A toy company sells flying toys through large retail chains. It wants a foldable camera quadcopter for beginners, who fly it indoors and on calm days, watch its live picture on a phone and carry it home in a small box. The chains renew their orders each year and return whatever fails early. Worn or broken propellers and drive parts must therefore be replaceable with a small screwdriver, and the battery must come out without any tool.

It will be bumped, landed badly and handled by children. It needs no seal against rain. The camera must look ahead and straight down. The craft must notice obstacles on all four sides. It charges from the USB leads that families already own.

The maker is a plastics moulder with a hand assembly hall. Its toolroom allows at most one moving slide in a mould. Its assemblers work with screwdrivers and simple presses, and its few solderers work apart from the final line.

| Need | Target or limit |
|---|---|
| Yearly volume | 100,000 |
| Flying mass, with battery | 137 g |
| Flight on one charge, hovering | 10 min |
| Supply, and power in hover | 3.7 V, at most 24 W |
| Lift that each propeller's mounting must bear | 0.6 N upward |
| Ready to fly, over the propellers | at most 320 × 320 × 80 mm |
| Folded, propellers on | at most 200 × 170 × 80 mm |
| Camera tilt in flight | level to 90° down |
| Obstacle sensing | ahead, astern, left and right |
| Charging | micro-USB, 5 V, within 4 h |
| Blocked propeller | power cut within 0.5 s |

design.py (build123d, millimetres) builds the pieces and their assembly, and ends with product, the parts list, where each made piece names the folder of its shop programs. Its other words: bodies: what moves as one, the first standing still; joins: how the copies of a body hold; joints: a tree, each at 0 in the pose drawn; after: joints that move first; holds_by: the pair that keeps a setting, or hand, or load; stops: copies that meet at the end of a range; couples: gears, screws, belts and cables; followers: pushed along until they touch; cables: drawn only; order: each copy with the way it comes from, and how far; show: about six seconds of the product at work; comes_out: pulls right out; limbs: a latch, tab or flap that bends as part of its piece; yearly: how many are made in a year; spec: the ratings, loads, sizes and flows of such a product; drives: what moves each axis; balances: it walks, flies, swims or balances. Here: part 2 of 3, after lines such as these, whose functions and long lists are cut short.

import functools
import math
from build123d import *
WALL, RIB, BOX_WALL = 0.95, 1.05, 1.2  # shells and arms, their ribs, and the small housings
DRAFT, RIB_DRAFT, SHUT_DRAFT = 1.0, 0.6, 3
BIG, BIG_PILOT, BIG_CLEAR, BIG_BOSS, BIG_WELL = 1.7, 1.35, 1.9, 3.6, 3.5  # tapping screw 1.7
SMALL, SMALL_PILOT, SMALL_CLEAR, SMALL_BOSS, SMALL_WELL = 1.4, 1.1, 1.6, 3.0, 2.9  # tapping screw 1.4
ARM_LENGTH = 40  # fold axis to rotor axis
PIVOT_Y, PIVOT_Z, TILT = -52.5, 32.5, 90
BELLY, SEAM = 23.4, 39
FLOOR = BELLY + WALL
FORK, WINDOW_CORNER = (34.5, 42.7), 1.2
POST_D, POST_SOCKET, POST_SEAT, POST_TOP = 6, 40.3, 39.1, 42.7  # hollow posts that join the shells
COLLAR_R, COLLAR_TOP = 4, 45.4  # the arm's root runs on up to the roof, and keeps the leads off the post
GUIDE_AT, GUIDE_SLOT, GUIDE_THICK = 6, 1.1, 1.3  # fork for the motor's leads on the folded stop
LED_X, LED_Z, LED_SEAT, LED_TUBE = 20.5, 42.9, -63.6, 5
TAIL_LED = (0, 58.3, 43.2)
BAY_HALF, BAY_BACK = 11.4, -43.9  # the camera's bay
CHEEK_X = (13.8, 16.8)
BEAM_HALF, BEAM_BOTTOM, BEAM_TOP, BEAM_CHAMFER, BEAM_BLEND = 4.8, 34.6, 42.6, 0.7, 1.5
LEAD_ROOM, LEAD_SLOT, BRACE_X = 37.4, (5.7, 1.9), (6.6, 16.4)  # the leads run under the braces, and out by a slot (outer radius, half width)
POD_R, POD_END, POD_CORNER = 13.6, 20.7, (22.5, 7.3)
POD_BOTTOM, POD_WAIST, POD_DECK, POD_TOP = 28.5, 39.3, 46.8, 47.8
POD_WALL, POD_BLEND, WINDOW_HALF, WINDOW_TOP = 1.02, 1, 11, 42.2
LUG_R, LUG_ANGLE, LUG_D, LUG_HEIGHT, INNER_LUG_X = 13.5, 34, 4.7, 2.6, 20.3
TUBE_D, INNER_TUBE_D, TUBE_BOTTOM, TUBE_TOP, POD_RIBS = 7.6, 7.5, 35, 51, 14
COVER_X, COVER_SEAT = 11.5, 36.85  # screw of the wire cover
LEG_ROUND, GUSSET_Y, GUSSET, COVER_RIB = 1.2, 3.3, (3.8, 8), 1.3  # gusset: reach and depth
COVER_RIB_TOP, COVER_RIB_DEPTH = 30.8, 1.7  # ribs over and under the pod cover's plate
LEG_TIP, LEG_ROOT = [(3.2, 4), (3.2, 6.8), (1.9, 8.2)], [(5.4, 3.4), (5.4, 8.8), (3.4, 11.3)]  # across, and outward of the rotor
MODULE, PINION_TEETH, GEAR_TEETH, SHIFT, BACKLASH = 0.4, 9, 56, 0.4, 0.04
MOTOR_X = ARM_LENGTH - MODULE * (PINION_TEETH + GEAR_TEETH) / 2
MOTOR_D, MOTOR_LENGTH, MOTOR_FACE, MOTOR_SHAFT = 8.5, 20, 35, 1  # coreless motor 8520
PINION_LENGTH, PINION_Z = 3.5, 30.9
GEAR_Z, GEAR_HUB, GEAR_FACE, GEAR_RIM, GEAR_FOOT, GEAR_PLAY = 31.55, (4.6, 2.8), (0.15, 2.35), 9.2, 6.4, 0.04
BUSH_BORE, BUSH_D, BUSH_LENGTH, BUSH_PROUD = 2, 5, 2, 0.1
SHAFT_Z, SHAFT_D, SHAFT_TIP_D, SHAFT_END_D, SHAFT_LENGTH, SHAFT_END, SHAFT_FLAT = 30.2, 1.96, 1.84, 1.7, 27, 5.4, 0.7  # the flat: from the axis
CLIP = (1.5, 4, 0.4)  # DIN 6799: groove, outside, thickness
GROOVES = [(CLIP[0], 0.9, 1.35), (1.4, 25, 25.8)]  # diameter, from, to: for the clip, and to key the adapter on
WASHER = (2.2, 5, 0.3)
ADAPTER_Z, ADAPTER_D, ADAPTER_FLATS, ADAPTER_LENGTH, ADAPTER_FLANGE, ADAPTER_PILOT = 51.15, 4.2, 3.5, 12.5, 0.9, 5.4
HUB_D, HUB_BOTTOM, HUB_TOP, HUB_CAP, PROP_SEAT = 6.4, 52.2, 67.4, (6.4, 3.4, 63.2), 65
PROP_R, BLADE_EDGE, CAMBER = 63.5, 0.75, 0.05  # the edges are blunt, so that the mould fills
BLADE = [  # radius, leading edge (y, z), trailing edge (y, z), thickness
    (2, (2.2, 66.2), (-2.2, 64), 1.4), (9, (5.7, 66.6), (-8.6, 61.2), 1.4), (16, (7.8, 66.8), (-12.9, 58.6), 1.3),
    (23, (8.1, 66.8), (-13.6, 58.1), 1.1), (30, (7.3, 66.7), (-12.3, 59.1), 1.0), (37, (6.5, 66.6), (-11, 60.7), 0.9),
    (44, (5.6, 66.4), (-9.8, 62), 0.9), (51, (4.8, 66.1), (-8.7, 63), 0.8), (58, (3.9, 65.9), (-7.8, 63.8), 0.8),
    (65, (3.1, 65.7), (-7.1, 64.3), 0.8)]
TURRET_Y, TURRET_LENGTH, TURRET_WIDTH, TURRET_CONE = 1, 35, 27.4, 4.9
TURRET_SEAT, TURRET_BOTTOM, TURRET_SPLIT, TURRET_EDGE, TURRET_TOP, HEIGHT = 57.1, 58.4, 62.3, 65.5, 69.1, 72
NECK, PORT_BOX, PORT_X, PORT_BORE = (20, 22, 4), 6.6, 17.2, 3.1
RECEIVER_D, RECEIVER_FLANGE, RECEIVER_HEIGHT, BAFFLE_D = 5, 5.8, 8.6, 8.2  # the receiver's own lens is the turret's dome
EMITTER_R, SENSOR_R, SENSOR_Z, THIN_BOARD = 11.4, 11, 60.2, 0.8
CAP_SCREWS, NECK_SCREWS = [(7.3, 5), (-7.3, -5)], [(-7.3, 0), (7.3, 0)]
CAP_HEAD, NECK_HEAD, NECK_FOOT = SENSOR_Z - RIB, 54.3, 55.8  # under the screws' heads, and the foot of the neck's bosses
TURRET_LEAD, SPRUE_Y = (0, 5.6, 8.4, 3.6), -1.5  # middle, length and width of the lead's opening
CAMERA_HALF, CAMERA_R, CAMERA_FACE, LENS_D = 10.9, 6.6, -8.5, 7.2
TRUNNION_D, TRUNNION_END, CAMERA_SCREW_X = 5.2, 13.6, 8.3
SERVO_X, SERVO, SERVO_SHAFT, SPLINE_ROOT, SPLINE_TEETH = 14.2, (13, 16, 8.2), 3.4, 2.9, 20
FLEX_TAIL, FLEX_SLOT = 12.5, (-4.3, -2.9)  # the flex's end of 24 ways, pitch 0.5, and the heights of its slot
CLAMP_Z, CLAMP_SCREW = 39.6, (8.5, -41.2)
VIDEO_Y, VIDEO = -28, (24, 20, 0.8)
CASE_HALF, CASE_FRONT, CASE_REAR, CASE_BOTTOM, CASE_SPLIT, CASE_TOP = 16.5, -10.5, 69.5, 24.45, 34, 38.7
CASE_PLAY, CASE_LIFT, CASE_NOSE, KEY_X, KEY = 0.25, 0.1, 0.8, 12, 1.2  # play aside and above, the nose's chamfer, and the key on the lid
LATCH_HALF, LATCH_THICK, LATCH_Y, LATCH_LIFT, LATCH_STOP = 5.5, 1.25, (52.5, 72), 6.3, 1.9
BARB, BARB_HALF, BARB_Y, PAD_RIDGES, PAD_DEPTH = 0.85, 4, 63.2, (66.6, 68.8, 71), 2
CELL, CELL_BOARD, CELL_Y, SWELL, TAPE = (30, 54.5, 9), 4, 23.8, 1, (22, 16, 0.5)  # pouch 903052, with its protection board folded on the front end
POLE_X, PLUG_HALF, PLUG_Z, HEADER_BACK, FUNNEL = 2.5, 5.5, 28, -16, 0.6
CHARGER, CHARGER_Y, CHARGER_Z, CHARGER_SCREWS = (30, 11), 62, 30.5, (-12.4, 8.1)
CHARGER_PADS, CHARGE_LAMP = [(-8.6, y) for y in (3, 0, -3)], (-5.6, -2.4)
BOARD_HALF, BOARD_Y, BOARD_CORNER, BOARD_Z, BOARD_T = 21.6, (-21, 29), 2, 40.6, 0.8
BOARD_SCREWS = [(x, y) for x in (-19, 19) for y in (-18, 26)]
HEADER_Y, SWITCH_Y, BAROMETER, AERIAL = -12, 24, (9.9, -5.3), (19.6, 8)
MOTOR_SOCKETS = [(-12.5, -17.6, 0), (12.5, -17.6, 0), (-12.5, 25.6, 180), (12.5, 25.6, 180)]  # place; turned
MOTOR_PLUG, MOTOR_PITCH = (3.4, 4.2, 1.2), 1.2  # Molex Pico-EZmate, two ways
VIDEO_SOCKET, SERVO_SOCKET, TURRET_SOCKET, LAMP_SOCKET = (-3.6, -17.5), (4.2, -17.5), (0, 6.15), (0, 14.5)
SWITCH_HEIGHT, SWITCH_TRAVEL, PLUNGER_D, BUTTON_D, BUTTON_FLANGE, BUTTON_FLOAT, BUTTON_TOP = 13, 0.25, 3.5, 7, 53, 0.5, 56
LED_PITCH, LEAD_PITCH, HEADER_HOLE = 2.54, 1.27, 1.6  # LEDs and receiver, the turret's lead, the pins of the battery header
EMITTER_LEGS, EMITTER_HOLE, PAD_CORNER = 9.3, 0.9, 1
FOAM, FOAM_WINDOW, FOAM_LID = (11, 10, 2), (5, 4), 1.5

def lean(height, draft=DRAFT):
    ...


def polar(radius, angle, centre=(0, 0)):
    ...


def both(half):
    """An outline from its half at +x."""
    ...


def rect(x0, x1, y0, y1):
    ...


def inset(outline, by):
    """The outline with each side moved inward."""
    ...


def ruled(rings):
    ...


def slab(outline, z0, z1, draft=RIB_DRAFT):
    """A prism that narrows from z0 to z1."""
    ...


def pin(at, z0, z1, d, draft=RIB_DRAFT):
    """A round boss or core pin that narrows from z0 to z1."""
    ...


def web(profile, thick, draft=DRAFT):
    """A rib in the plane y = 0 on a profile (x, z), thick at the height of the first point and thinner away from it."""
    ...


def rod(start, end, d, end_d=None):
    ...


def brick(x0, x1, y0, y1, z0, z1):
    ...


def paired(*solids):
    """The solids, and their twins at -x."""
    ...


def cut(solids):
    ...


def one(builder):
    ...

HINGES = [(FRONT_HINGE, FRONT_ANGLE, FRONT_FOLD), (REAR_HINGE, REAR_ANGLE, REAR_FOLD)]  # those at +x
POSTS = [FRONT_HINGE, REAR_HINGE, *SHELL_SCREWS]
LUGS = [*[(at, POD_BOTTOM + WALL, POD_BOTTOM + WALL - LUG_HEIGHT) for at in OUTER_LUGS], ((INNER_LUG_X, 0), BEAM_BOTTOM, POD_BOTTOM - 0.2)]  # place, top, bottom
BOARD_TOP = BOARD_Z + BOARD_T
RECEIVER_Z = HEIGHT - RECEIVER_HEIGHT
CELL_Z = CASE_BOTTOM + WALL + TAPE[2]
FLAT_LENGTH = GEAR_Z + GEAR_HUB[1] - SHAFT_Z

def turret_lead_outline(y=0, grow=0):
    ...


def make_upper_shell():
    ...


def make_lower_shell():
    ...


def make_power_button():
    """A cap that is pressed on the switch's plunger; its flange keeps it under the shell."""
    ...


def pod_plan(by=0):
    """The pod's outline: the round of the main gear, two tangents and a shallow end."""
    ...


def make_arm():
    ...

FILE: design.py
def leg(wall=0):
    """The tapered leg, or with wall its hollow."""
    with BuildPart() as part:
        for z, half in ((wall, LEG_TIP), (POD_BOTTOM + 3 * wall + 0.1, LEG_ROOT)):
            with BuildSketch(Plane.XY.offset(z)) as section:
                Polygon(*[(ARM_LENGTH + u, v) for v, u in inset(both(half), wall)[::-1]], align=None)
                fillet(section.vertices(), LEG_ROUND - wall)
        loft(ruled=True)
        if not wall:
            chamfer(part.edges().group_by(Axis.Z)[0], 0.3)
    return one(part)


@functools.cache
def make_pod_cover():
    top, inner_face, (reach, depth) = POD_BOTTOM + WALL, ARM_LENGTH + LEG_ROOT[0][1], GUSSET
    with BuildPart() as cover:
        extrude(Pos(0, 0, POD_BOTTOM) * pod_plan(POD_WALL + 0.15), amount=WALL)
        add(leg())
        # two gussets, which run on under and over the plate to the inner lug; a collar round the leg's mouth, and deep necks to the outer lugs
        start = POD_CORNER[0] + 0.05
        under = [(start, POD_BOTTOM + 0.1), (inner_face + 0.6, POD_BOTTOM + 0.1), (inner_face + 0.6, POD_BOTTOM - depth), (inner_face - reach + 0.9, POD_BOTTOM - COVER_RIB_DEPTH), (MOTOR_X + 4, POD_BOTTOM - COVER_RIB_DEPTH)]
        over = [(start, top - 0.1), (inner_face + 0.3, top - 0.1), (inner_face + 0.3, COVER_RIB_TOP), (start, COVER_RIB_TOP)]
        add([Pos(0, way * GUSSET_Y) * web(profile, COVER_RIB, RIB_DRAFT) for way in (-1, 1) for profile in (under, over)])
        add(slab([(ARM_LENGTH + u, v) for v, u in inset(both(LEG_ROOT), -0.25)], top - 0.1, COVER_RIB_TOP))
        for way, (at, _, bottom) in zip((1, -1), LUGS):
            add(Pos(*at) * Rot(0, 0, way * (180 + LUG_ANGLE + 8)) * slab(rect(0, 5, -1.75, 1.75), top - 0.1, bottom, 0))
        add([pin(at, z0, z1, LUG_D, 0) for at, z1, z0 in LUGS[:2]])
        # inner lug, with the wall that closes the slot for the leads, and the ledge under the motor
        at, z1, z0 = LUGS[2]
        add([pin(at, top, z, LUG_D + 0.1) for z in (z0, z1)])
        half = BEAM_HALF - BOX_WALL - 0.15
        add([slab(rect(POD_END + 0.5, POD_CORNER[0] + 0.2, -half, half), top, z) for z in (POD_BOTTOM, z1 - 0.1)])
        add(slab(rect(POD_CORNER[0] - 0.2, MOTOR_X - 2.7, -0.8, 0.8), top - 0.5, MOTOR_FACE - 0.1))
        cut([leg(WALL), *[pin(at, z1 - WALL, z0 - 1, SMALL_WELL, -RIB_DRAFT * (z1 - z0 > 3)) + pin(at, z1, z0, SMALL_CLEAR, 0) for at, z1, z0 in LUGS]])
    return one(cover)


def make_wire_cover():
    half = BEAM_HALF - BOX_WALL - 0.12
    with BuildPart() as cover:
        with BuildSketch(Plane.XY.offset(BEAM_BOTTOM)):
            Polygon(*rect(BRACE_X[0] + 0.1, INNER_LUG_X - LUG_D / 2 - 0.25, -half, half), align=None)
        extrude(amount=RIB)
        add(pin((COVER_X, 0), BEAM_BOTTOM, COVER_SEAT, SMALL_WELL + 2 * RIB, 0))
        cut([pin((COVER_X, 0), BEAM_BOTTOM, COVER_SEAT - RIB, SMALL_WELL, 0), pin((COVER_X, 0), BEAM_BOTTOM, COVER_SEAT, SMALL_CLEAR, 0)])
    return one(cover)


# ================================================================ rotor pieces
def gear_outline(teeth, shift):
    """Involute teeth of 20 degrees, the first on +x; each flank is one arc."""
    pitch = MODULE * teeth / 2
    base, root, tip = pitch * math.cos(math.radians(20)), pitch + MODULE * (shift - 1.25), pitch + MODULE * (shift + 1)
    involute = lambda r: math.tan(a := math.acos(min(base / r, 1))) - a
    half = lambda r: math.degrees((MODULE * (math.pi / 2 + 2 * shift * math.tan(math.radians(20))) - BACKLASH) / (2 * pitch) + involute(pitch) - involute(r))
    start = max(base, root)
    radii, edges = (start, (start + tip) / 2, tip), []
    for k in range(teeth):
        at = 360 * k / teeth
        up, down = [polar(r, at - half(r)) for r in radii], [polar(r, at + half(r)) for r in radii[::-1]]
        gap = [polar(root, at + half(start)), polar(root, at + 360 / teeth - half(start))]
        edges += [Edge.make_three_point_arc(*up), Edge.make_line(up[2], down[0]), Edge.make_three_point_arc(*down), Edge.make_line(*gap)]
        if root < base:
            edges += [Edge.make_line(down[2], gap[0]), Edge.make_line(gap[1], polar(start, at + 360 / teeth - half(start)))]
    return Face(Wire(edges))


def shaft_flat(z0, z1, play=0):
    """What the flat takes off the shaft."""
    return brick(SHAFT_FLAT + play / 2, SHAFT_D, -SHAFT_D, SHAFT_D, z0, z1)


def make_main_gear():
    """It slides on the shaft's flat and is kept by a clip, so that it and the motor over it can be changed."""
    low, high = GEAR_FACE
    with BuildPart() as gear:
        extrude(Pos(0, 0, low) * gear_outline(GEAR_TEETH, -SHIFT), amount=high - low, dir=(0, 0, 1))
        cut([pin((0, 0), low, low + 0.6, 2 * GEAR_RIM, 20), pin((0, 0), high, high - 0.6, 2 * GEAR_RIM, 20)])
        add([pin((0, 0), 0, GEAR_HUB[1], GEAR_HUB[0], 0), pin((0, 0), 0, low + 0.7, GEAR_FOOT, 0)])
        cut([pin((0, 0), 0, GEAR_HUB[1], SHAFT_D + GEAR_PLAY, 0) - shaft_flat(0, GEAR_HUB[1], GEAR_PLAY), pin((0, 0), GEAR_HUB[1], GEAR_HUB[1] - 0.3, SHAFT_D + 0.5, 45) - shaft_flat(0, GEAR_HUB[1], 0.5)])
        with PolarLocations(6.3, 6, 30):
            Hole(2.1)
    return one(gear)


def shaft_profile():
    r, tip, end, step, past_clip = SHAFT_D / 2, SHAFT_TIP_D / 2, SHAFT_END_D / 2, SHAFT_LENGTH - SHAFT_END, GROOVES[0][2] + 0.1
    return [(0, 0), (tip - 0.15, 0), (tip, 0.2), (tip, past_clip), (r, past_clip + 0.15), (r, step - 0.3), (end, step), (end, SHAFT_LENGTH - 0.3), (end - 0.2, SHAFT_LENGTH), (0, SHAFT_LENGTH)]


def make_rotor_shaft():  # knurled under the adapter
    with BuildPart() as shaft:
        with BuildSketch(Plane.XZ):
            Polygon(*shaft_profile(), align=None)
            for d, z0, z1 in GROOVES:
                Polygon(*rect(d / 2, SHAFT_D, z0, z1), align=None, mode=Mode.SUBTRACT)
        revolve(axis=Axis.Z)
        cut(shaft_flat(0, FLAT_LENGTH))
    return one(shaft)


def make_bush():
    with BuildPart() as bush:
        Cylinder(BUSH_D / 2, BUSH_LENGTH, align=(Align.CENTER, Align.CENTER, Align.MIN))
        Hole(BUSH_BORE / 2)
    return one(bush)


def two_flats(d, across, z0, z1):
    return pin((0, 0), z0, z1, d) & slab(rect(-across / 2, across / 2, -d, d), z0, z1)


def adapter_outside():
    with BuildPart() as adapter:
        Cylinder(HUB_D / 2 - 0.1, ADAPTER_FLANGE, align=(Align.CENTER, Align.CENTER, Align.MIN))
        add(two_flats(ADAPTER_D, ADAPTER_FLATS, ADAPTER_FLANGE, ADAPTER_LENGTH))
        add(pin((0, 0), ADAPTER_LENGTH, 0, ADAPTER_FLATS - 0.5, -30), mode=Mode.INTERSECT)  # lead-in
        cut(pin((0, 0), ADAPTER_LENGTH, ADAPTER_LENGTH - ADAPTER_PILOT, BIG_PILOT, 0))
    return one(adapter)


def shaft_in_adapter():
    return Pos(0, 0, SHAFT_Z - ADAPTER_Z) * make_rotor_shaft()


def make_propeller_adapter():
    """Moulded over the knurl and groove of the shaft's end."""
    with BuildPart() as adapter:
        add(adapter_outside())
        cut(shaft_in_adapter())
    return one(adapter)


def camber_line(r, lead, trail, rise=0, at_edges=0):
    """The blade's cambered chord at radius r, from the leading to the trailing edge."""
    middle = (lead[1] + trail[1]) / 2 + CAMBER * (lead[0] - trail[0]) + rise
    ends = [(r, y, z + at_edges) for y, z in (lead, trail)]
    return [ends[0], (r, (lead[0] + trail[0]) / 2, 2 * middle - (ends[0][2] + ends[1][2]) / 2), ends[1]]


@functools.cache
def make_propeller_a():
    """Turns anticlockwise, seen from above."""
    sections = []
    for r, lead, trail, thick in BLADE:
        upper, lower = (camber_line(r, lead, trail, way * thick / 2, way * BLADE_EDGE / 2) for way in (1, -1))
        sections.append(Wire([Edge.make_bezier(*upper), Edge.make_line(upper[2], lower[2]), Edge.make_bezier(*lower[::-1]), Edge.make_line(lower[0], upper[0])]))
    with BuildPart() as blade:
        add(Solid.make_loft(sections))
        with BuildSketch(Plane.XY.offset(HUB_BOTTOM)) as tip:
            Polygon((0, -20), (PROP_R - 35, -20), (PROP_R, -6.4), (PROP_R, 2.5), (PROP_R - 35, 14), (0, 14), align=None)
            fillet(tip.vertices().group_by(Axis.X)[-1], 2.8)
        extrude(amount=20, mode=Mode.INTERSECT)
    with BuildPart() as propeller:
        add(pin((0, 0), HUB_BOTTOM, HUB_CAP[2] + 1, HUB_D - 0.2, -RIB_DRAFT))
        for z, shrink in ((HUB_CAP[2], 0), (HUB_TOP - 0.6, 0.05), (HUB_TOP, 0.7)):  # oval cap over the blade roots
            with BuildSketch(Plane.XY.offset(z)):
                Ellipse(HUB_CAP[0] - 2 * shrink, HUB_CAP[1] - shrink / 2)
        loft(ruled=True)
        with PolarLocations(0, 2):
            add(blade.part)
        cut(two_flats(ADAPTER_D + 0.1, ADAPTER_FLATS + 0.1, ADAPTER_Z + ADAPTER_FLANGE, ADAPTER_Z + ADAPTER_LENGTH))
        cut(rod((0, 0, HUB_BOTTOM), (0, 0, HUB_BOTTOM + 1.4), ADAPTER_D + 0.7, ADAPTER_FLATS))  # funnel onto the flats
        with Locations((0, 0, HUB_TOP)):
            CounterBoreHole(BIG_CLEAR / 2, 1.9, HUB_TOP - PROP_SEAT)
    return one(propeller)


def make_propeller_b():
    with BuildPart() as propeller:
        add(make_propeller_a())
        mirror(about=Plane.XZ, mode=Mode.REPLACE)
    return one(propeller)


# ================================================================ turret pieces
def turret_plan(z, by=0):
    with BuildSketch(Plane.XY.offset(z)) as plan:
        SlotOverall(TURRET_LENGTH - 2 * by, TURRET_WIDTH - 2 * by, rotation=90)
    return plan.sketch


def turret_ports():
    """The bores of the four emitters; those ahead and astern are countersunk."""
    bores = [rod(*[(*polar(r, a), TURRET_SPLIT) for r in (EMITTER_R, 40)], PORT_BORE) for a in (0, 90, 180, 270)]
    mouth = TURRET_LENGTH / 2 + 0.1
    return bores + [rod((0, end * (mouth - 0.9), TURRET_SPLIT), (0, end * mouth, TURRET_SPLIT), PORT_BORE, 6) + rod((0, end * mouth, TURRET_SPLIT), (0, end * 40, TURRET_SPLIT), 6) for end in (-1, 1)]


def turret_half(levels, room):
    """Base or cap from the split outward: its outer and inner levels (z, how far in), with half of each of the four ports."""
    way, half = math.copysign(1, levels[1][0] - TURRET_SPLIT), PORT_BOX / 2
    with BuildPart() as part:
        outside = loft([turret_plan(*level) for level in levels], ruled=True)
        box = both([(half, 0), (half - 0.1, half - 0.8), (half - 0.9, half)])
        add(ruled([[(end * (PORT_X - lean(z)), y, TURRET_SPLIT + way * z) for y, z in box] for end in (-1, 1)]))
        add(rod((-PORT_X - 0.6, 0, TURRET_SPLIT), (PORT_X + 0.6, 0, TURRET_SPLIT), PORT_BOX - 1.2))
        loft([turret_plan(*level) for level in room], ruled=True, mode=Mode.SUBTRACT)
        for angle, end in ((0, 14), (90, 17), (180, 14), (270, 17)):  # saddles of the emitters
            add(Rot(0, 0, angle) * slab(rect(EMITTER_R + 1.05, end - 0.3, -2.75, 2.75), TURRET_SPLIT, TURRET_SPLIT + way * 7, -DRAFT) & outside)
        cut(turret_ports())
        split(bisect_by=Plane.XY.offset(TURRET_SPLIT), keep=Keep.TOP if way > 0 else Keep.BOTTOM)
    return one(part)


@functools.cache
def make_turret_base():
    floor, side = TURRET_BOTTOM + BOX_WALL, lean(TURRET_SPLIT - TURRET_BOTTOM)
    with BuildPart() as base:
        add(turret_half([(TURRET_SPLIT, 0), (TURRET_BOTTOM + 0.4, side), (TURRET_BOTTOM, side + 0.4)], [(TURRET_SPLIT + 3, BOX_WALL - lean(3)), (floor, BOX_WALL + side)]))
        with BuildSketch(Plane.XY.offset(TURRET_SEAT)):
            RectangleRounded(*NECK)
        extrude(amount=TURRET_BOTTOM - TURRET_SEAT + 0.5)
        with BuildSketch(Plane.XY.offset(TURRET_SEAT + BOX_WALL)):
            RectangleRounded(NECK[0] - 2 * BOX_WALL, NECK[1] - 2 * BOX_WALL, NECK[2] - BOX_WALL)
        extrude(amount=2, mode=Mode.SUBTRACT)
        # keyed spigot, bosses and screw holes
        add(slab(turret_lead_outline(0, BOX_WALL), TURRET_SEAT, TURRET_SEAT - 1.5, 0))
        add([pin(at, TURRET_SEAT + 0.5, SENSOR_Z, LUG_D, 0) for at in CAP_SCREWS])
        add([pin(at, NECK_FOOT, SENSOR_Z - 0.3, SMALL_BOSS, 0) for at in NECK_SCREWS])
        cut(slab(turret_lead_outline(), TURRET_SEAT - 2, TURRET_SEAT + BOX_WALL + 0.1, 0))
        cut([pin(at, NECK_FOOT, SENSOR_Z, SMALL_PILOT, 0) for at in NECK_SCREWS])
        cut(pin((0, SPRUE_Y - TURRET_Y), TURRET_SEAT, TURRET_SEAT + BOX_WALL, 5.5, 0))  # room for the scar of the shell's sprue
        cut([pin(at, TURRET_SEAT, CAP_HEAD, SMALL_WELL, 0) + pin(at, TURRET_SEAT, SENSOR_Z, SMALL_CLEAR, 0) for at in CAP_SCREWS])
    return one(base)


@functools.cache
def make_turret_cap():
    roof, side = TURRET_TOP - BOX_WALL, lean(TURRET_EDGE - TURRET_SPLIT)
    with BuildPart() as cap:
        add(turret_half([(TURRET_SPLIT, 0), (TURRET_EDGE, side), (TURRET_TOP, TURRET_CONE)],
                        [(TURRET_SPLIT - 3, BOX_WALL - lean(3)), (TURRET_EDGE - 0.6, BOX_WALL + side), (roof, TURRET_CONE + 0.45)]))
        # sleeve that stands on the board and shuts the emitters' light out of the receiver, and the bosses that clamp the board
        add(pin((0, 0), SENSOR_Z + THIN_BOARD, roof + 0.5, BAFFLE_D, -RIB_DRAFT))
        cut(pin((0, 0), RECEIVER_Z + 1.2, SENSOR_Z, RECEIVER_FLANGE + 0.3, -RIB_DRAFT))
        add([pin(at, SENSOR_Z + THIN_BOARD, roof + 0.2, SMALL_BOSS, -RIB_DRAFT) for at in CAP_SCREWS])
        cut([pin(at, SENSOR_Z, SENSOR_Z + 5.5, SMALL_PILOT, 0) for at in CAP_SCREWS])
        cut(pin((0, 0), TURRET_TOP, RECEIVER_Z, RECEIVER_D + 0.15, -RIB_DRAFT))
    return one(cap)


# ================================================================ camera pieces, about the tilt axis
def camera_box(wall, y0, y1):
    """The housing's rounded outline, drafted from the split at y = 0."""
    with BuildPart() as box:
        for y in (y0, y1):
            with BuildSketch(Plane.XZ.offset(-y)):
                by = wall + lean(y) * (1 if abs(y) > 1 else -1)
                RectangleRounded(2 * (CAMERA_HALF - by), 2 * (CAMERA_R - by), 2.2 - by)
        loft()
    return one(box)


def trunnions(keep):
    with BuildPart() as pins:
        add(paired(rod((CAMERA_HALF - 0.8, 0, 0), (TRUNNION_END, 0, 0), TRUNNION_D)))
        split(bisect_by=Plane.XZ, keep=keep)
    return pins.part


def servo_spline(play, x0, x1, grooves=range(SPLINE_TEETH)):
    """The servo's spline; groove 0 lies toward +y."""
    pitch, tip, root = 360 / SPLINE_TEETH, (SERVO_SHAFT + play) / 2, (SPLINE_ROOT + play) / 2
    with BuildPart() as spline:
        with BuildSketch(Plane.YZ.offset(x0)):
            Circle(tip)
            for k in grooves:
                Polygon(*[polar(r, (k + step) * pitch) for r, step in ((root, 0), (tip + 0.03, -0.45), (tip + 0.03, 0.45))], align=None, mode=Mode.SUBTRACT)
        extrude(amount=x1 - x0, dir=(1, 0, 0))
    return one(spline)


def spline_socket(end=TRUNNION_END):
    """Each half of the housing has five teeth, those that leave the mould."""
    return servo_spline(0.04, CAMERA_HALF, end, [k + half for k in range(-2, 3) for half in (0, SPLINE_TEETH // 2)])


@functools.cache
def make_camera_front():
    inside = CAMERA_FACE + BOX_WALL
    with BuildPart() as front:
        add(camera_box(0, 0, CAMERA_FACE))
        chamfer(front.faces().sort_by(Axis.Y)[0].edges(), 0.4)
        cut(camera_box(BOX_WALL, 0.5, inside))
        add(trunnions(Keep.TOP))
        cut(spline_socket())
        # pocket of the lens module and the screw bosses
        add(paired(brick(4.05, 4.05 + BOX_WALL, inside - 0.5, inside + 2.5, -5.9, 5.9)))
        add(paired(rod((CAMERA_SCREW_X, 0, 0), (CAMERA_SCREW_X, inside - 0.5, 0), SMALL_BOSS + 0.3, SMALL_BOSS + 0.5)))
        cut(paired(rod((CAMERA_SCREW_X, 0, 0), (CAMERA_SCREW_X, -6, 0), SMALL_PILOT)))
        cut(rod((0, inside, 0), (0, CAMERA_FACE, 0), LENS_D + 0.1))
    return one(front)


def camera_barrel(wall):
    """The housing's back, round about the tilt axis."""
    return camera_box(wall, -wall / 2, 8) & rod((-12, 0, 0), (12, 0, 0), 2 * (CAMERA_R - wall) + 0.1)


@functools.cache
def make_camera_back():
    with BuildPart() as back:
        add(camera_barrel(0))
        cut(camera_barrel(BOX_WALL))
        add(trunnions(Keep.BOTTOM))
        cut(spline_socket())
        add(paired(rod((CAMERA_SCREW_X, 0, 0), (CAMERA_SCREW_X, CAMERA_R, 0), LUG_D, LUG_D + 0.15) & camera_barrel(BOX_WALL / 2)))
        cut(paired(rod((CAMERA_SCREW_X, BOX_WALL, 0), (CAMERA_SCREW_X, 8, 0), SMALL_WELL, SMALL_WELL + 0.15)))
        cut(paired(rod((CAMERA_SCREW_X, 0, 0), (CAMERA_SCREW_X, 2, 0), SMALL_CLEAR)))
        cut(brick(-FLEX_TAIL / 2 - 0.5, FLEX_TAIL / 2 + 0.5, 2, 8, *FLEX_SLOT))  # slot that the flex's end passes
    return one(back)


def make_camera_clamp():
    """Closes the camera's two bearings, and holds the servo down."""
    r, rear, reach = TRUNNION_D / 2, CLAMP_SCREW[1] + 2.6, SERVO_X + 9
    with BuildPart() as clamp:
        with BuildSketch(Plane.XY.offset(CLAMP_Z)) as plate:
            Polygon((-CHEEK_X[0], PIVOT_Y - 3.5), (-6, PIVOT_Y - 3.5), (-6, BAY_BACK), (6, BAY_BACK), (6, PIVOT_Y - 3.5), (reach, PIVOT_Y - 3.5),
                    (reach, rear), (-CHEEK_X[0], rear), align=None)
            fillet(plate.vertices(), 1)
            with Locations(CLAMP_SCREW, (-CLAMP_SCREW[0], CLAMP_SCREW[1])):
                Circle(BIG_CLEAR / 2, mode=Mode.SUBTRACT)
        extrude(amount=1.2)
        add(paired(slab(rect(BAY_HALF + 0.1, BAY_HALF + 1.3, PIVOT_Y - r + 0.05, PIVOT_Y + r - 0.05), CLAMP_Z, PIVOT_Z + r + 0.12)))
        add(slab(rect(SERVO_X + 5, SERVO_X + 6, PIVOT_Y - 2.5, rear - 4), CLAMP_Z, PIVOT_Z + SERVO[2] / 2))
    return one(clamp)


# ================================================================ battery pieces
def case_plan(wall=0):
    """The case's outline, or with wall its room; the end walls are the thicker ones."""
    front, rear = CASE_FRONT + wall / WALL * (BOX_WALL - WALL), CASE_REAR - wall / WALL * (BOX_WALL - WALL)
    return inset(both([(CASE_HALF - 1.5, front), (CASE_HALF, front + 1.5), (CASE_HALF, rear - 1), (CASE_HALF - 1, rear)]), wall)


def case_half(z):
    """Tray or lid, from the split to z."""
    way = math.copysign(1, z - CASE_SPLIT)
    with BuildPart() as half:
        for wall, mode in ((0, Mode.ADD), (WALL, Mode.SUBTRACT)):
            add(slab(case_plan(wall), CASE_SPLIT, z - way * wall), mode=mode)
        chamfer(half.faces().sort_by(Axis.Z)[-1 if way > 0 else 0].edges().sort_by(Axis.Y)[0], CASE_NOSE)
    return one(half)


def latch_notch(gap=0):
    """The opening in the rear wall that the latch runs out by."""
    half = LATCH_HALF + 1 - gap
    return slab(rect(-half, half, CASE_REAR - BOX_WALL - 0.3, LATCH_Y[1] + 2), CASE_BOTTOM, CASE_SPLIT + 1, -SHUT_DRAFT)


def tray_notches():
    """Openings of the power socket, the micro-USB socket and the latch."""
    return [slab(rect(-PLUG_HALF + 0.95, PLUG_HALF - 0.95, CASE_FRONT - 1, CASE_FRONT + 2), PLUG_Z, CASE_SPLIT + 1, -SHUT_DRAFT),
            slab(rect(CASE_HALF - 1.5, CASE_HALF + 1, CHARGER_Y - 4.2, CHARGER_Y + 4.2), CHARGER_Z + THIN_BOARD - 0.3, CASE_SPLIT + 1, -SHUT_DRAFT), latch_notch()]


def partition(z0, z1):
    """The wall between the cell, and the charger and latch."""
    half = CASE_HALF - WALL / 2 - 0.1
    return slab(rect(-half, half, LATCH_Y[0] - BOX_WALL, LATCH_Y[0]), z0, z1)


@functools.cache
def make_battery_tray():
    floor, (root, tip), back = CASE_BOTTOM + WALL, LATCH_Y, CASE_BOTTOM + LATCH_THICK
    with BuildPart() as tray:
        add([case_half(CASE_BOTTOM), partition(floor - 0.2, CASE_SPLIT)])
        add([pin((x, CHARGER_Y), CHARGER_Z, floor - 0.2, SMALL_BOSS, -RIB_DRAFT) for x in CHARGER_SCREWS])
        cut([pin((x, CHARGER_Y), CHARGER_Z, floor + 0.3, SMALL_PILOT, 0) for x in CHARGER_SCREWS])
        # latch: a tongue between two round-ended slots, which runs out at the rear as a ridged pad for the thumb
        cut(tray_notches())
        with BuildSketch(Plane.XY.offset(CASE_BOTTOM)):
            with Locations([(way * (LATCH_HALF + 0.5), (root + tip) / 2) for way in (-1, 1)]):
                SlotOverall(tip - root, 1, rotation=90)
        extrude(amount=WALL, mode=Mode.SUBTRACT)
        with BuildSketch(Plane.XY.offset(CASE_BOTTOM)) as tongue:
            Polygon(*rect(-LATCH_HALF, LATCH_HALF, root - 0.5, tip), align=None)
            fillet(tongue.vertices().group_by(Axis.Y)[-1], 0.8)
        extrude(amount=LATCH_THICK)
        with BuildSketch(Plane.YZ):  # barb: a lead-in of 18 degrees, a land and a square back
            Polygon((BARB_Y - 4, back), (BARB_Y - 4, CASE_BOTTOM), (BARB_Y - 1.4, CASE_BOTTOM - BARB), (BARB_Y, CASE_BOTTOM - BARB), (BARB_Y, back), align=None)
        extrude(amount=BARB_HALF, both=True)
        add([slab(rect(1 - LATCH_HALF, LATCH_HALF - 1, y - 0.6, y + 0.6), CASE_BOTTOM, CASE_BOTTOM - PAD_DEPTH, 2) for y in PAD_RIDGES])
        add(slab(rect(-PLUG_HALF, PLUG_HALF, CASE_FRONT + 3.3, CASE_FRONT + 4.5), floor - 0.2, PLUG_Z))  # rest of the socket
        add(slab(rect(-PLUG_HALF, PLUG_HALF, CASE_FRONT + 5.55, CASE_FRONT + 6.7), floor - 0.2, PLUG_Z + 2))  # takes the plugging force
    return one(tray)


def make_battery_lid():
    side, over_cell = CASE_HALF - WALL - 0.1, CELL_Z + CELL[2] + SWELL
    with BuildPart() as lid:
        add([case_half(CASE_TOP), partition(CASE_TOP - 0.5, over_cell)])
        cut(pin((CHARGE_LAMP[0], CHARGER_Y + CHARGE_LAMP[1]), CASE_SPLIT, CASE_TOP, 1.5, 0))
        cut([slab(rect(x - 0.6, x + 0.6, CHARGER_Y - 6, CHARGER_Y + 4), CASE_SPLIT, CASE_TOP, 0) for x in (-10.5, -8, -3, -0.5, 2, 4.5, 7, 9.5)])  # vents over the charger
        # key, which stops a pack that is upside down at the mouth, and the ridge that the finger pulls by
        key = [(CASE_FRONT + CASE_NOSE, CASE_TOP - 0.1), (CASE_REAR - 1.5, CASE_TOP - 0.1), (CASE_REAR - 1.6, CASE_TOP + KEY), (CASE_FRONT + 2, CASE_TOP + KEY)]
        add(Pos(KEY_X + KEY / 2, 0) * Rot(0, 0, 90) * web(key, KEY))
        add(slab(rect(-KEY_X - KEY, KEY_X + KEY, CASE_REAR - 1.7, CASE_REAR - 0.4), CASE_TOP - 0.1, CASE_TOP + KEY, 2))
        for y in (CELL_Y - 15, CELL_Y + 15):  # ribs over the cell, with room for it to swell
            add(paired(slab(rect(side - 4, side + 0.4, y, y + 1.1), CASE_TOP - 0.5, over_cell)))
        for y in (CASE_FRONT + 3.5, LATCH_Y[0] + 1.5):  # tongues that line it up in the tray
            add(paired(slab(rect(side - 2, side + 0.5, y, y + 1.3), CASE_TOP - 0.5, CASE_SPLIT) + slab(rect(side - 1.9, side, y + 0.1, y + 1.2), CASE_SPLIT, CASE_SPLIT - 1.5)))
        # tab that closes the latch's notch, and stops the latch before it is strained
        add(slab(rect(-CASE_HALF, CASE_HALF, CASE_REAR - BOX_WALL, CASE_REAR), CASE_SPLIT, CASE_BOTTOM + LATCH_THICK + LATCH_STOP) & latch_notch(0.15))
    return one(lid)


# ================================================================ boards and pads
def receiver_pins():
    return [(k * LED_PITCH, 0) for k in (-1, 0, 1)]


def emitter_pins():
    return [polar(way * LED_PITCH / 2, a + 90, polar(EMITTER_LEGS, a)) for a in (0, 90, 180, 270) for way in (-1, 1)]


def drill(spots, d):
    with Locations(spots):
        Hole(d / 2)


def make_flight_board():
    with BuildPart() as board:
        with BuildSketch():
            with Locations((0, sum(BOARD_Y) / 2)):
                RectangleRounded(2 * BOARD_HALF, BOARD_Y[1] - BOARD_Y[0], BOARD_CORNER)
        extrude(amount=BOARD_T)
        drill(BOARD_SCREWS, BIG_CLEAR)
        drill([(-POLE_X, HEADER_Y), (POLE_X, HEADER_Y)], HEADER_HOLE)
    return one(board)


def make_sensor_board():
    with BuildPart() as board:
        with BuildSketch():
            Circle(SENSOR_R)
        extrude(amount=THIN_BOARD)
        drill(CAP_SCREWS, SMALL_CLEAR)
        drill([*emitter_pins(), *receiver_pins()], EMITTER_HOLE)
    return one(board)


def make_charger_board():
    with BuildPart() as board:
        with BuildSketch():
            RectangleRounded(*CHARGER, PAD_CORNER)
        extrude(amount=THIN_BOARD)
        drill([(x, 0) for x in CHARGER_SCREWS], SMALL_CLEAR)
    return one(board)


def pad(size):
    with BuildPart() as part:
        with BuildSketch():
            RectangleRounded(*size[:2], PAD_CORNER)
        extrude(amount=size[2])
    return one(part)


def make_foam_tape():
    return pad(TAPE)

def make_barometer_foam():
    """A frame round the barometer, adhesive on both faces."""
    with BuildPart() as frame:
        add(pad(FOAM))
        with BuildSketch():
            RectangleRounded(*FOAM_WINDOW, PAD_CORNER / 2)
        extrude(amount=FOAM[2], mode=Mode.SUBTRACT)
    return one(frame)


def make_barometer_filter():
    """Dry open-cell foam over the frame's window."""
    return pad((*FOAM[:2], FOAM_LID))


def tapping_screw(d, length):
    r, head, high = d / 2, 0.95 * d, 0.83 * d
    with BuildPart() as screw:
        with BuildSketch(Plane.XZ):
            Polygon((0, -length), (0.15, -length), (r, 0.8 * d - length), (r, 0), (head, 0), (head, 0.58 * high), (0.68 * head, high), (0, high), align=None)
        revolve(axis=Axis.Z)
        with BuildSketch(Plane.XY.offset(high)):
            Rectangle(1.1 * d, 0.25 * d)
            Rectangle(0.25 * d, 1.1 * d)
        extrude(amount=-0.6 * high, mode=Mode.SUBTRACT)
    return one(screw)


def make_shell_screw():
    return tapping_screw(BIG, 6)


def make_small_screw():
    return tapping_screw(SMALL, 5)


def make_thrust_washer():
    with BuildPart() as washer:
        Cylinder(WASHER[1] / 2, WASHER[2], align=(Align.CENTER, Align.CENTER, Align.MIN))
        Hole(WASHER[0] / 2)
    return one(washer)


def make_shaft_clip():
    groove, outside, thick = CLIP
    with BuildPart() as clip:
        with BuildSketch():
            Circle(outside / 2)
            Circle(groove / 2, mode=Mode.SUBTRACT)
            Polygon(*[(x, y) for y, x in both([(0.64, 0), (0.64, 0.8), (1.1, outside / 2)])], align=None, mode=Mode.SUBTRACT)
        extrude(amount=thick)
    return one(clip)


def make_motor_can():
    """The front face lies on z = 0 and the shaft points to +z."""
    with BuildPart() as can:
        Cylinder(MOTOR_D / 2, MOTOR_LENGTH, align=(Align.CENTER, Align.CENTER, Align.MAX))
        fillet(can.edges().group_by(Axis.Z)[-1], 0.4)
        add(pin((0, 0), 0, 0.5, 3, 0))
        cut([pin((0, 0), -MOTOR_LENGTH, 0.4 - MOTOR_LENGTH, MOTOR_D - 1, 0), pin((0, 0), 0.5, 2 - MOTOR_LENGTH, MOTOR_SHAFT + 0.06, 0)])
        add(brick(-2.2, -1, -1, 1, -MOTOR_LENGTH - 0.8, 0.5 - MOTOR_LENGTH))  # solder tag
    return one(can)


def make_motor_shaft():
    with BuildPart() as shaft:
        add(pin((0, 0), 3 - MOTOR_LENGTH, 5, MOTOR_SHAFT, 0))
        chamfer(shaft.edges().group_by(Axis.Z)[-1], 0.1)
    return one(shaft)


def make_pinion():
    """The motor is sold with it pressed on."""
    with BuildPart() as pinion:
        extrude(gear_outline(PINION_TEETH, SHIFT), amount=PINION_LENGTH, dir=(0, 0, 1))
        Hole(MOTOR_SHAFT / 2)
    return one(pinion)


def led(legs):
    """A 3 mm LED: its flange stands on z = 0."""
    with BuildPart() as lamp:
        add(pin((0, 0), 1, 5.16, 3, 0))
        fillet(lamp.edges().group_by(Axis.Z)[-1], 1.4)
        add(pin((0, 0), 0, 1, 3.8, 0))
        add(legs)
    return one(lamp)


def make_lamp_led():
    return led(paired(brick(LED_PITCH / 2 - 0.25, LED_PITCH / 2 + 0.25, -0.25, 0.25, -2, 0)))


def make_emitter():
    """Its legs are bent toward -y, into the sensor board."""
    x, bend = LED_PITCH / 2, EMITTER_LEGS - EMITTER_R
    return led(paired(brick(x - 0.25, x + 0.25, -0.25, 0.25, bend - 0.25, 0) + brick(x - 0.25, x + 0.25, SENSOR_Z - TURRET_SPLIT - 0.5, 0.25, bend - 0.25, bend + 0.25)))


def make_receiver():
    """Its flange stands on z = 0, and its legs reach through the sensor board."""
    with BuildPart() as receiver:
        add(pin((0, 0), 1, RECEIVER_HEIGHT, RECEIVER_D, 0))
        fillet(receiver.edges().group_by(Axis.Z)[-1], RECEIVER_D / 2 - 0.1)
        add([pin((0, 0), 0, 1, RECEIVER_FLANGE, 0), *[brick(x - 0.25, x + 0.25, -0.25, 0.25, SENSOR_Z - RECEIVER_Z - 0.5, 0) for x, _ in receiver_pins()]])
    return one(receiver)


def make_camera_module():
    """It looks along +z; the housing's face lies at z = 0."""
    with BuildPart() as module:
        add([brick(-4, 4, -4, 4, -BOX_WALL - 4, -BOX_WALL), pin((0, 0), -BOX_WALL, 0.1, LENS_D, 0)])
        cut(pin((0, 0), -0.6, 1, LENS_D - 1, 0))
    return one(module)


def make_camera_lens():
    r = LENS_D / 2 - 0.5
    with BuildPart() as lens:
        with BuildSketch(Plane.XZ):
            with BuildLine():
                Polyline((0, 0.6), (0, -0.6), (r, -0.6), (r, 0))
                TangentArc((0, 0.6), (r, 0), tangent=(1, 0))
            make_face()
        revolve(axis=Axis.Z)
    return one(lens)


def make_servo_case():
    half = SERVO[2] / 2
    with BuildPart() as case:
        add(brick(SERVO_X, SERVO_X + SERVO[0], -half, SERVO[1] - half, -half, half))
        fillet(case.edges().filter_by(Axis.X), 0.6)
        cut(rod((SERVO_X, 0, 0), (SERVO_X + 3, 0, 0), SERVO_SHAFT + 0.06))
    return one(case)


def make_servo_output():
    with BuildPart() as output:
        add([servo_spline(0, CAMERA_HALF + 0.2, TRUNNION_END + 0.1), rod((TRUNNION_END + 0.1, 0, 0), (SERVO_X + 2.95, 0, 0), SERVO_SHAFT)])
    return one(output)


def make_video_module():
    width, length, thick = VIDEO
    with BuildPart() as module:
        add(pad(VIDEO))
        add([brick(-5, 9, -4, 8, thick, thick + 1.6), brick(-FLEX_TAIL / 2 - 2, FLEX_TAIL / 2 + 2, 0.8 - length / 2, 3.8 - length / 2, thick, thick + 1.2)])  # shield and flex connector
    return one(module)


def make_cell():
    width, length, thick = CELL
    with BuildPart() as cell:
        Box(width, length, thick, align=(Align.CENTER, Align.CENTER, Align.MIN))
        fillet(cell.edges().filter_by(Axis.Y), 1.5)
        cut(brick(-width, width, -length, CELL_BOARD - length / 2, thick - 2, thick))  # over the protection board
    return one(cell)


def blades(play, y0, y1):
    return paired(brick(POLE_X - 0.3 - play, POLE_X + 0.3 + play, y0, y1, PLUG_Z + 1.5 - play, PLUG_Z + 4.5 + play))


def make_battery_header():
    """Hangs under the flight board, with two blades toward the battery."""
    with BuildPart() as header:
        add(brick(-PLUG_HALF, PLUG_HALF, HEADER_BACK, CASE_FRONT - 0.1, PLUG_Z, BOARD_Z))
        add(blades(0, CASE_FRONT - 0.1, CASE_FRONT + 4.2))
        chamfer(header.faces().group_by(Axis.Y)[-1].edges().filter_by(Axis.X), 0.6)
        chamfer(header.faces().group_by(Axis.Y)[-1].edges().filter_by(Axis.Z), 0.2)
        add(paired(pin((POLE_X, HEADER_Y), BOARD_Z, BOARD_TOP + 0.8, HEADER_HOLE - 0.3, 0)))
    return one(header)


def make_battery_socket():
    with BuildPart() as socket:
        add([brick(1 - PLUG_HALF, PLUG_HALF - 1, CASE_FRONT, CASE_FRONT + 2, PLUG_Z, CASE_SPLIT),
             brick(-PLUG_HALF, PLUG_HALF, CASE_FRONT + BOX_WALL + 0.15, CASE_FRONT + 5.5, PLUG_Z, CASE_SPLIT)])
        cut(blades(0.02, CASE_FRONT, CASE_FRONT + 4.6))
        cut(paired(ruled([[(x, CASE_FRONT + y, z) for x, z in inset(rect(POLE_X - 0.3, POLE_X + 0.3, PLUG_Z + 1.5, PLUG_Z + 4.5), -by)] for y, by in ((0, FUNNEL), (2 * FUNNEL, 0))])))
        add(paired(brick(POLE_X - 1, POLE_X + 1, CASE_FRONT + 3.5, CASE_FRONT + 4, CASE_SPLIT, CASE_SPLIT + 2.8)))  # solder tags
    return one(socket)


def make_motor_connector():
    """Molex Pico-EZmate header with its plug pressed in from above; the leads leave toward -y."""
    width, length, high = MOTOR_PLUG
    with BuildPart() as connector:
        add([brick(-width / 2 - 0.4, width / 2 + 0.4, -length / 2 - 0.15, length / 2 + 0.15, 0, high), brick(-width / 2, width / 2, -length / 2, length / 2, high, high + 0.3)])
    return one(connector)


def signal_connector(ways, upright):
    """JST SH header with its plug in."""
    half = ways / 2 + 1
    with BuildPart() as connector:
        if upright:
            add([brick(-half, half, -1, 1.9, 0, 4.25), brick(0.4 - half, half - 0.4, -0.7, 1.6, 4.25, 6.3)])
        else:
            add([brick(-half, half, -2.6, 1.7, 0, 2.95), brick(0.4 - half, half - 0.4, -4.6, -2.6, 0.3, 2.7)])
    return one(connector)


def make_switch_body():
    with BuildPart() as body:
        add([brick(-3, 3, -3, 3, 0, 3.5), *paired(*[brick(3, 4.2, y - 0.35, y + 0.35, 0, 0.3) for y in (-2.25, 2.25)])])
        cut(pin((0, 0), 2.2, 3.5, 3.7, 0))
    return one(body)


def make_switch_plunger():
    with BuildPart() as plunger:
        add(pin((0, 0), 2.7, SWITCH_HEIGHT, PLUNGER_D, 0))
        chamfer(plunger.edges().group_by(Axis.Z)[-1], 0.15)
    return one(plunger)


# ================================================================ places
CORNERS = ["front left", "front right", "rear left", "rear right"]
SIDES = [1, -1, 1, -1]
PROP_ANGLES = [53.5, 124.5, 122, 60]
PROPELLERS = ["Propeller B-1", "Propeller A-1", "Propeller A-2", "Propeller B-2"]
ARM_HINGES = [hinge for hinge in HINGES for _ in range(2)]
ARMS = [Pos(side * x, y) * Rot(0, 0, 90 + side * (angle - 90)) for side, ((x, y), angle, _) in zip(SIDES, ARM_HINGES)]
ROTORS = [arm * Pos(ARM_LENGTH, 0) for arm in ARMS]
SPINNERS = [Pos(rotor.position) * Rot(0, 0, angle) for rotor, angle in zip(ROTORS, PROP_ANGLES)]
UPSIDE_DOWN = Rot(180, 0, 0)
MOTORS = [arm * Pos(MOTOR_X, 0, MOTOR_FACE) * UPSIDE_DOWN for arm in ARMS]
CAMERA, TURRET = Pos(0, PIVOT_Y, PIVOT_Z), Pos(0, TURRET_Y)
LENS = CAMERA * Pos(0, CAMERA_FACE) * Rot(90, 0, 0)
ALL_POSTS = [(side * x, y) for x, y in POSTS for side in (1, -1)]

if __name__ == "__main__":
    shell_screw, small_screw, bush, tape, lamp_led = make_shell_screw(), make_small_screw(), make_bush(), make_foam_tape(), make_lamp_led()
    can, motor_shaft, pinion, gear, shaft = make_motor_can(), make_motor_shaft(), make_pinion(), make_main_gear(), make_rotor_shaft()
    washer, adapter, wire_cover, emitter, connector = make_thrust_washer(), make_propeller_adapter(), make_wire_cover(), make_emitter(), make_motor_connector()
    propeller_b, clip = make_propeller_b(), make_shaft_clip()
    assembly = Compound(children=[
        Pos() * make_lower_shell(),  # Lower shell-1
        Pos() * make_upper_shell(),  # Upper shell-1
        *[Pos(side * LED_X, LED_SEAT + 1, LED_Z) * Rot(90, 0, 0) * lamp_led for side in (1, -1)],  # Front LED
        Pos(*TAIL_LED) * lamp_led,  # Tail LED-1
        Pos(0, SWITCH_Y) * make_power_button(),  # Power button-1
        *[Pos(*at, POST_SEAT) * UPSIDE_DOWN * shell_screw for at in ALL_POSTS],  # Shell screw
        *[arm * make_arm() for arm in ARMS],  # Arm
        *[arm * make_pod_cover() for arm in ARMS],  # Pod cover
        *[arm * wire_cover for arm in ARMS],  # Wire cover
        *[arm * Pos(COVER_X, 0, COVER_SEAT - RIB) * UPSIDE_DOWN * small_screw for arm in ARMS],  # Wire cover screw
        *[arm * Pos(*at, z - WALL) * UPSIDE_DOWN * small_screw for arm in ARMS for at, z, _ in LUGS],  # Pod screw
        *[motor * can for motor in MOTORS],  # Motor can
        *[motor * motor_shaft for motor in MOTORS],  # Motor shaft
        *[arm * Pos(MOTOR_X, 0, PINION_Z) * Rot(0, 0, 180 / PINION_TEETH) * pinion for arm in ARMS],  # Pinion
        *[rotor * Pos(0, 0, GEAR_Z) * gear for rotor in ROTORS],  # Main gear
        *[rotor * Pos(0, 0, SHAFT_Z) * shaft for rotor in ROTORS],  # Rotor shaft
        *[rotor * Pos(0, 0, GEAR_Z - CLIP[2]) * clip for rotor in ROTORS],  # Shaft clip
        *[rotor * Pos(0, 0, GEAR_Z + GEAR_HUB[1]) * washer for rotor in ROTORS],  # Thrust washer
        *[rotor * Pos(0, 0, z) * bush for rotor in ROTORS for z in (TUBE_BOTTOM - BUSH_PROUD, TUBE_TOP - BUSH_LENGTH)],  # Bush
        *[spinner * Pos(0, 0, ADAPTER_Z) * adapter for spinner in SPINNERS],  # Propeller adapter
        *[SPINNERS[k] * make_propeller_a() for k in (1, 2)],  # Propeller A
        *[SPINNERS[k] * propeller_b for k in (0, 3)],  # Propeller B
        *[spinner * Pos(0, 0, PROP_SEAT) * shell_screw for spinner in SPINNERS],  # Propeller screw
        TURRET * make_turret_base(),  # Turret base-1
        TURRET * make_turret_cap(),  # Turret cap-1
        TURRET * Pos(0, 0, RECEIVER_Z) * make_receiver(),  # Infrared receiver-1
        TURRET * Pos(0, 0, SENSOR_Z) * make_sensor_board(),  # Sensor board-1
        *[TURRET * Rot(0, 0, a + 90) * Pos(0, -EMITTER_R, TURRET_SPLIT) * Rot(90, 0, 0) * emitter for a in (0, 90, 180, 270)],  # Infrared emitter
        *[TURRET * Pos(*at, CAP_HEAD) * UPSIDE_DOWN * small_screw for at in CAP_SCREWS],  # Turret screw
        *[TURRET * Pos(*at, NECK_HEAD) * UPSIDE_DOWN * small_screw for at in NECK_SCREWS],  # Turret screw
        CAMERA * make_camera_front(),  # Camera front-1
        CAMERA * make_camera_back(),  # Camera back-1
        LENS * make_camera_module(),  # Camera module-1
        LENS * make_camera_lens(),  # Camera lens-1
        *[CAMERA * Pos(side * CAMERA_SCREW_X, BOX_WALL, 0) * Rot(-90, 0, 0) * small_screw for side in (1, -1)],  # Camera screw
        CAMERA * make_servo_case(),  # Tilt servo case-1
        CAMERA * make_servo_output(),  # Tilt servo output-1
        Pos() * make_camera_clamp(),  # Camera clamp-1
        *[Pos(side * CLAMP_SCREW[0], CLAMP_SCREW[1], CLAMP_Z + 1.2) * shell_screw for side in (1, -1)],  # Clamp screw
        Pos(0, VIDEO_Y, FLOOR) * tape,  # Foam tape-1
        Pos(0, VIDEO_Y, FLOOR + TAPE[2]) * make_video_module(),  # Video module-1
        Pos(0, 0, BOARD_Z) * make_flight_board(),  # Flight board-1
        *[Pos(*at, BOARD_TOP) * shell_screw for at in BOARD_SCREWS],  # Board screw
        Pos() * make_battery_header(),  # Battery header-1
        *[Pos(x, y, BOARD_TOP) * Rot(0, 0, turn) * connector for x, y, turn in MOTOR_SOCKETS],  # Motor connector
        Pos(*VIDEO_SOCKET, BOARD_TOP) * signal_connector(4, False),  # Video connector-1
        Pos(*SERVO_SOCKET, BOARD_TOP) * signal_connector(3, False),  # Servo connector-1
        Pos(*TURRET_SOCKET, BOARD_TOP) * signal_connector(7, True),  # Turret connector-1
        Pos(*LAMP_SOCKET, BOARD_TOP) * signal_connector(6, True),  # Lamp connector-1
        Pos(0, SWITCH_Y, BOARD_TOP) * make_switch_body(),  # Power switch body-1
        Pos(0, SWITCH_Y, BOARD_TOP) * make_switch_plunger(),  # Power switch plunger-1
        Pos(*BAROMETER, BOARD_TOP) * make_barometer_foam(),  # Barometer foam-1
        Pos(*BAROMETER, BOARD_TOP + FOAM[2]) * make_barometer_filter(),  # Barometer filter-1
        Pos() * make_battery_tray(),  # Battery tray-1
        Pos() * make_battery_lid(),  # Battery lid-1
        *[Pos(0, CELL_Y + y, CELL_Z - TAPE[2]) * tape for y in (-14, 8)],  # Foam tape
        Pos(0, CELL_Y, CELL_Z) * make_cell(),  # Cell-1
        Pos() * make_battery_socket(),  # Battery socket-1
        Pos(0, CHARGER_Y, CHARGER_Z) * make_charger_board(),  # Charger board-1
        *[Pos(x, CHARGER_Y, CHARGER_Z + THIN_BOARD) * small_screw for x in CHARGER_SCREWS],  # Charger screw
    ])


# ================================================================ wiring
def cable(d, colour, *runs):
    """A cable along runs (body, corner, corner, ...), each corner rounded."""
    corners = [(body, Vector(point)) for body, *points in runs for point in points]
    legs = [b[1] - a[1] for a, b in zip(corners, corners[1:])]
    ways = [leg.normalized() for leg in legs]
    needs = [0, *[math.tan(math.radians(a.get_angle(b)) / 2) for a, b in zip(ways, ways[1:])], 0]
    through = [(corners[0][0], corners[0][1], ways[0])]
    for k in range(1, len(legs)):
        reach = needs[k] and needs[k] * min(3.2 * d, legs[k - 1].length / (needs[k - 1] + needs[k]), legs[k].length / (needs[k] + needs[k + 1]))
        through += [(corners[k][0], corners[k][1] - ways[k - 1] * reach, ways[k - 1]), (corners[k][0], corners[k][1] + ways[k] * reach, ways[k])]
    through.append((corners[-1][0], corners[-1][1], ways[-1]))
    kept = [p for p, q in zip(through, through[1:]) if (q[1] - p[1]).length > 0.3] + through[-1:]
    return {"d": d, "finish": f"{colour} plastic", "through": [[body, [round(v, 3) for v in at], [round(v, 4) for v in way]] for body, at, way in kept]}


def spot(place, *point):
    return list((place * Pos(*point)).position)


def motor_lead(k, way, colour):
    """From the motor's tags down the tower, round the can, along the beam, up beside the hinge, round its collar and through the fork to the board.

    Its plug passes the slot in the arm's root. Folding slackens it. way is 1 for the plus lead, which ends on pin 1, and -1 for the minus lead.
    """
    side, fold = SIDES[k], FOLDS[k]
    window = math.copysign(1, fold)
    v, attic, run, duct, out = way * window, FORK[1] + 1 - 0.43 * way, LEAD_ROOM - 0.8, MOTOR_X + 5.4, COLLAR_R + 0.85
    top = MOTOR_FACE + MOTOR_LENGTH + 0.9
    in_arm = [(MOTOR_X - 1.2, 0.5 * v, top), (duct, 0.5 * v, top), (duct, 0.5 * v, run - 1.2), (MOTOR_X + 3, 4.8 * v, run - 0.3), (MOTOR_X - 2, 4.8 * v, run),
              (POD_END + 2, 2.6 * v, run), (COVER_X + 4, 3.05 * v, run), (COVER_X - 3.5, 3.05 * v, run), (out, 0.5 * v, run), (out, 0.5 * v, attic)]
    round_collar = [polar(out, a * window) for a in range(35, abs(fold) - 10, 35)]
    in_fork = [polar(window * across, fold + 90, polar(GUIDE_AT, fold)) for across in (BEAM_HALF - 1, BEAM_HALF + 4)]
    x, y, turn = MOTOR_SOCKETS[2 * (k // 2) + 1]
    away, entry = 1 if turn else -1, BOARD_TOP + 0.75
    outboard = way * away * side
    pole = side * (x + outboard * MOTOR_PITCH / 2)
    past_post = (29, 38.5) if turn else (23, -37.5)
    to_board = [(side * past_post[0], past_post[1], attic), (pole, y + away * (10 - 0.5 * outboard), attic), (pole, y + away * 5.5, entry), (pole, y + away * (MOTOR_PLUG[1] / 2 + 0.15), entry)]
    return cable(0.8, colour, (f"{CORNERS[k]} arm", *[spot(ARMS[k], *p) for p in in_arm]), ("frame", *[spot(ARMS[k], *p, attic) for p in (*round_collar, *in_fork)], *to_board))


def lamp_leads():
    """With loops, so that they are plugged in with the upper shell standing beside the lower."""
    x, y = LAMP_SOCKET[0], LAMP_SOCKET[1] + 0.45
    plug, high, leads = BOARD_TOP + 6.3, BOARD_TOP + 8.8, []
    for side in (1, -1):
        for way, colour in ((-1, "red"), (1, "black")):
            leg, lane, back, pole = side * (LED_X + way * LED_PITCH / 2), side * (10 - 0.3 * way), side * (5.9 + 0.3 * way), x + side * (2 + 0.5 * way)
            turn = 34 - 0.3 * way
            leads.append(cable(0.5, colour, ("frame", (leg, LED_SEAT + 3, LED_Z), (leg, -55, LED_Z), (lane, -35, high + 0.3 * way), (lane, turn, high), (back, turn, high),
                                             (back, y + 2.5 - 0.6 * way, high), (pole, y, high), (pole, y, plug))))
        leg, z, lane = side * LED_PITCH / 2, TAIL_LED[2] - 1.7, side * 5.4
        leads.append(cable(0.5, "red" if side > 0 else "black", ("frame", (leg, TAIL_LED[1] - 0.25, z), (leg, 48, z), (lane, 32, plug - 1.4), (lane, -8, plug - 1.4), (lane, -8, high - 0.6),
                                                                 (lane, y - 4, high - 0.6), (x + side * 0.5, y - 2.5, high - 0.6), (x + side * 0.5, y, high - 0.6), (x + side * 0.5, y, plug))))
    return leads


def cores(colours, pitch, plug, *corners):
    """Cores side by side along x, which spread to a plug's pitch of 1 over the last two corners."""
    middle = (len(colours) - 1) / 2
    return [cable(0.5, colour, ("frame", *[(x + (k - middle) * pitch, y, z) for x, y, z in corners], *[(x + k - middle, y, z) for x, y, z in plug])) for k, colour in enumerate(colours)]


def camera_leads():
    flex_z, video_top, socket_z = PIVOT_Z + sum(FLEX_SLOT) / 2, FLOOR + TAPE[2] + VIDEO[2], BOARD_TOP + 1.5
    servo_end = PIVOT_Y - SERVO[2] / 2 + SERVO[1]
    servo_plug, video_plug = ([(x, y - 10.5, socket_z), (x, y - 4.6, socket_z)] for x, y in (SERVO_SOCKET, VIDEO_SOCKET))
    return [
        cable(0.3, "orange", ("camera", (0, PIVOT_Y + CAMERA_FACE + BOX_WALL + 4, flex_z), (0, BAY_BACK - 0.3, flex_z)),
              ("frame", (0, BAY_BACK - 0.3, SEAM - 0.4), (0, BAY_BACK + 4, SEAM - 0.4), (0, BAY_BACK + 4, video_top + 0.6), (0, VIDEO_Y - VIDEO[1] / 2 + 0.8, video_top + 0.6))),
        *cores(("orange", "red", "brown"), 0.9, servo_plug, (SERVO_X + 6, servo_end, PIVOT_Z), (SERVO_X + 6, -37.5, PIVOT_Z)),
        *cores(("black", "white", "yellow", "red"), 0.8, video_plug, (-8.5, VIDEO_Y - 4, video_top), (-8.5, VIDEO_Y - 4, 35)),
        cable(0.6, "grey", ("frame", (-10.5, VIDEO_Y + 4, video_top), (-10.5, VIDEO_Y + 4, video_top + 2.5), (-17, VIDEO_Y + 2, video_top + 2.5), (-19, -48, video_top + 2.5)))]  # Wi-Fi aerial


def turret_leads():
    """With a loop under the hood, as long as the lamps' leads have."""
    y, loop, upper, lower = TURRET_Y + TURRET_LEAD[1], -26, 53.9, 50.7
    colours = ("white", "black", "yellow", "red", "green", "blue", "orange")
    return cores(colours, LEAD_PITCH, [(0, y, lower), (0, y, BOARD_TOP + 6.3)], (0, y, SENSOR_Z), (0, y, upper), (0, loop, upper), (0, loop, lower))


def battery_leads():
    """From the protection board: two to the socket, and three over the cell to the charger."""
    over, start = CELL_Z + CELL[2], CELL_Y - (CELL[1] - CELL_BOARD) / 2
    leads = [cable(1.4, colour, ("battery", (x, start, over - 2), (x, start, over + 1.1), (x, CASE_FRONT + 4, over + 1.1))) for x, colour in ((POLE_X, "red"), (-POLE_X, "black"))]
    for (x, y), aside, colour in zip(CHARGER_PADS, (-1.2, 1.2, 0), ("red", "yellow", "black")):
        leads.append(cable(0.5, colour, ("battery", (x + aside, start, over - 2), (x + aside, start, over + 0.4), (x + aside, CHARGER_Y + y - 2.5, over + 0.4),
                                         (x, CHARGER_Y + y, over + 0.4), (x, CHARGER_Y + y, CHARGER_Z + THIN_BOARD))))
    return leads


# ================================================================ the product
UP, DOWN, ASTERN = [0, 0, 1], [0, 0, -1], [0, 1, 0]
GREY, SHELL_GREY, BLACK = "#4a4a4c plastic", "#44454c plastic", "black plastic"
RATIO = GEAR_TEETH / PINION_TEETH
PARKED, ASIDE = 65, 25  # headings of the left propellers: on a folded arm, and on the open arm beside it
MOTOR = "coreless motor 8.5 x 20, 3.7 V, 50000 rpm, with leads, plug and a pinion of 9 teeth, module 0.4; two CW and two CCW"
SERVO_NAME = "sub-micro servo 2 g with potentiometer, 3.7 V, 0.02 N m"
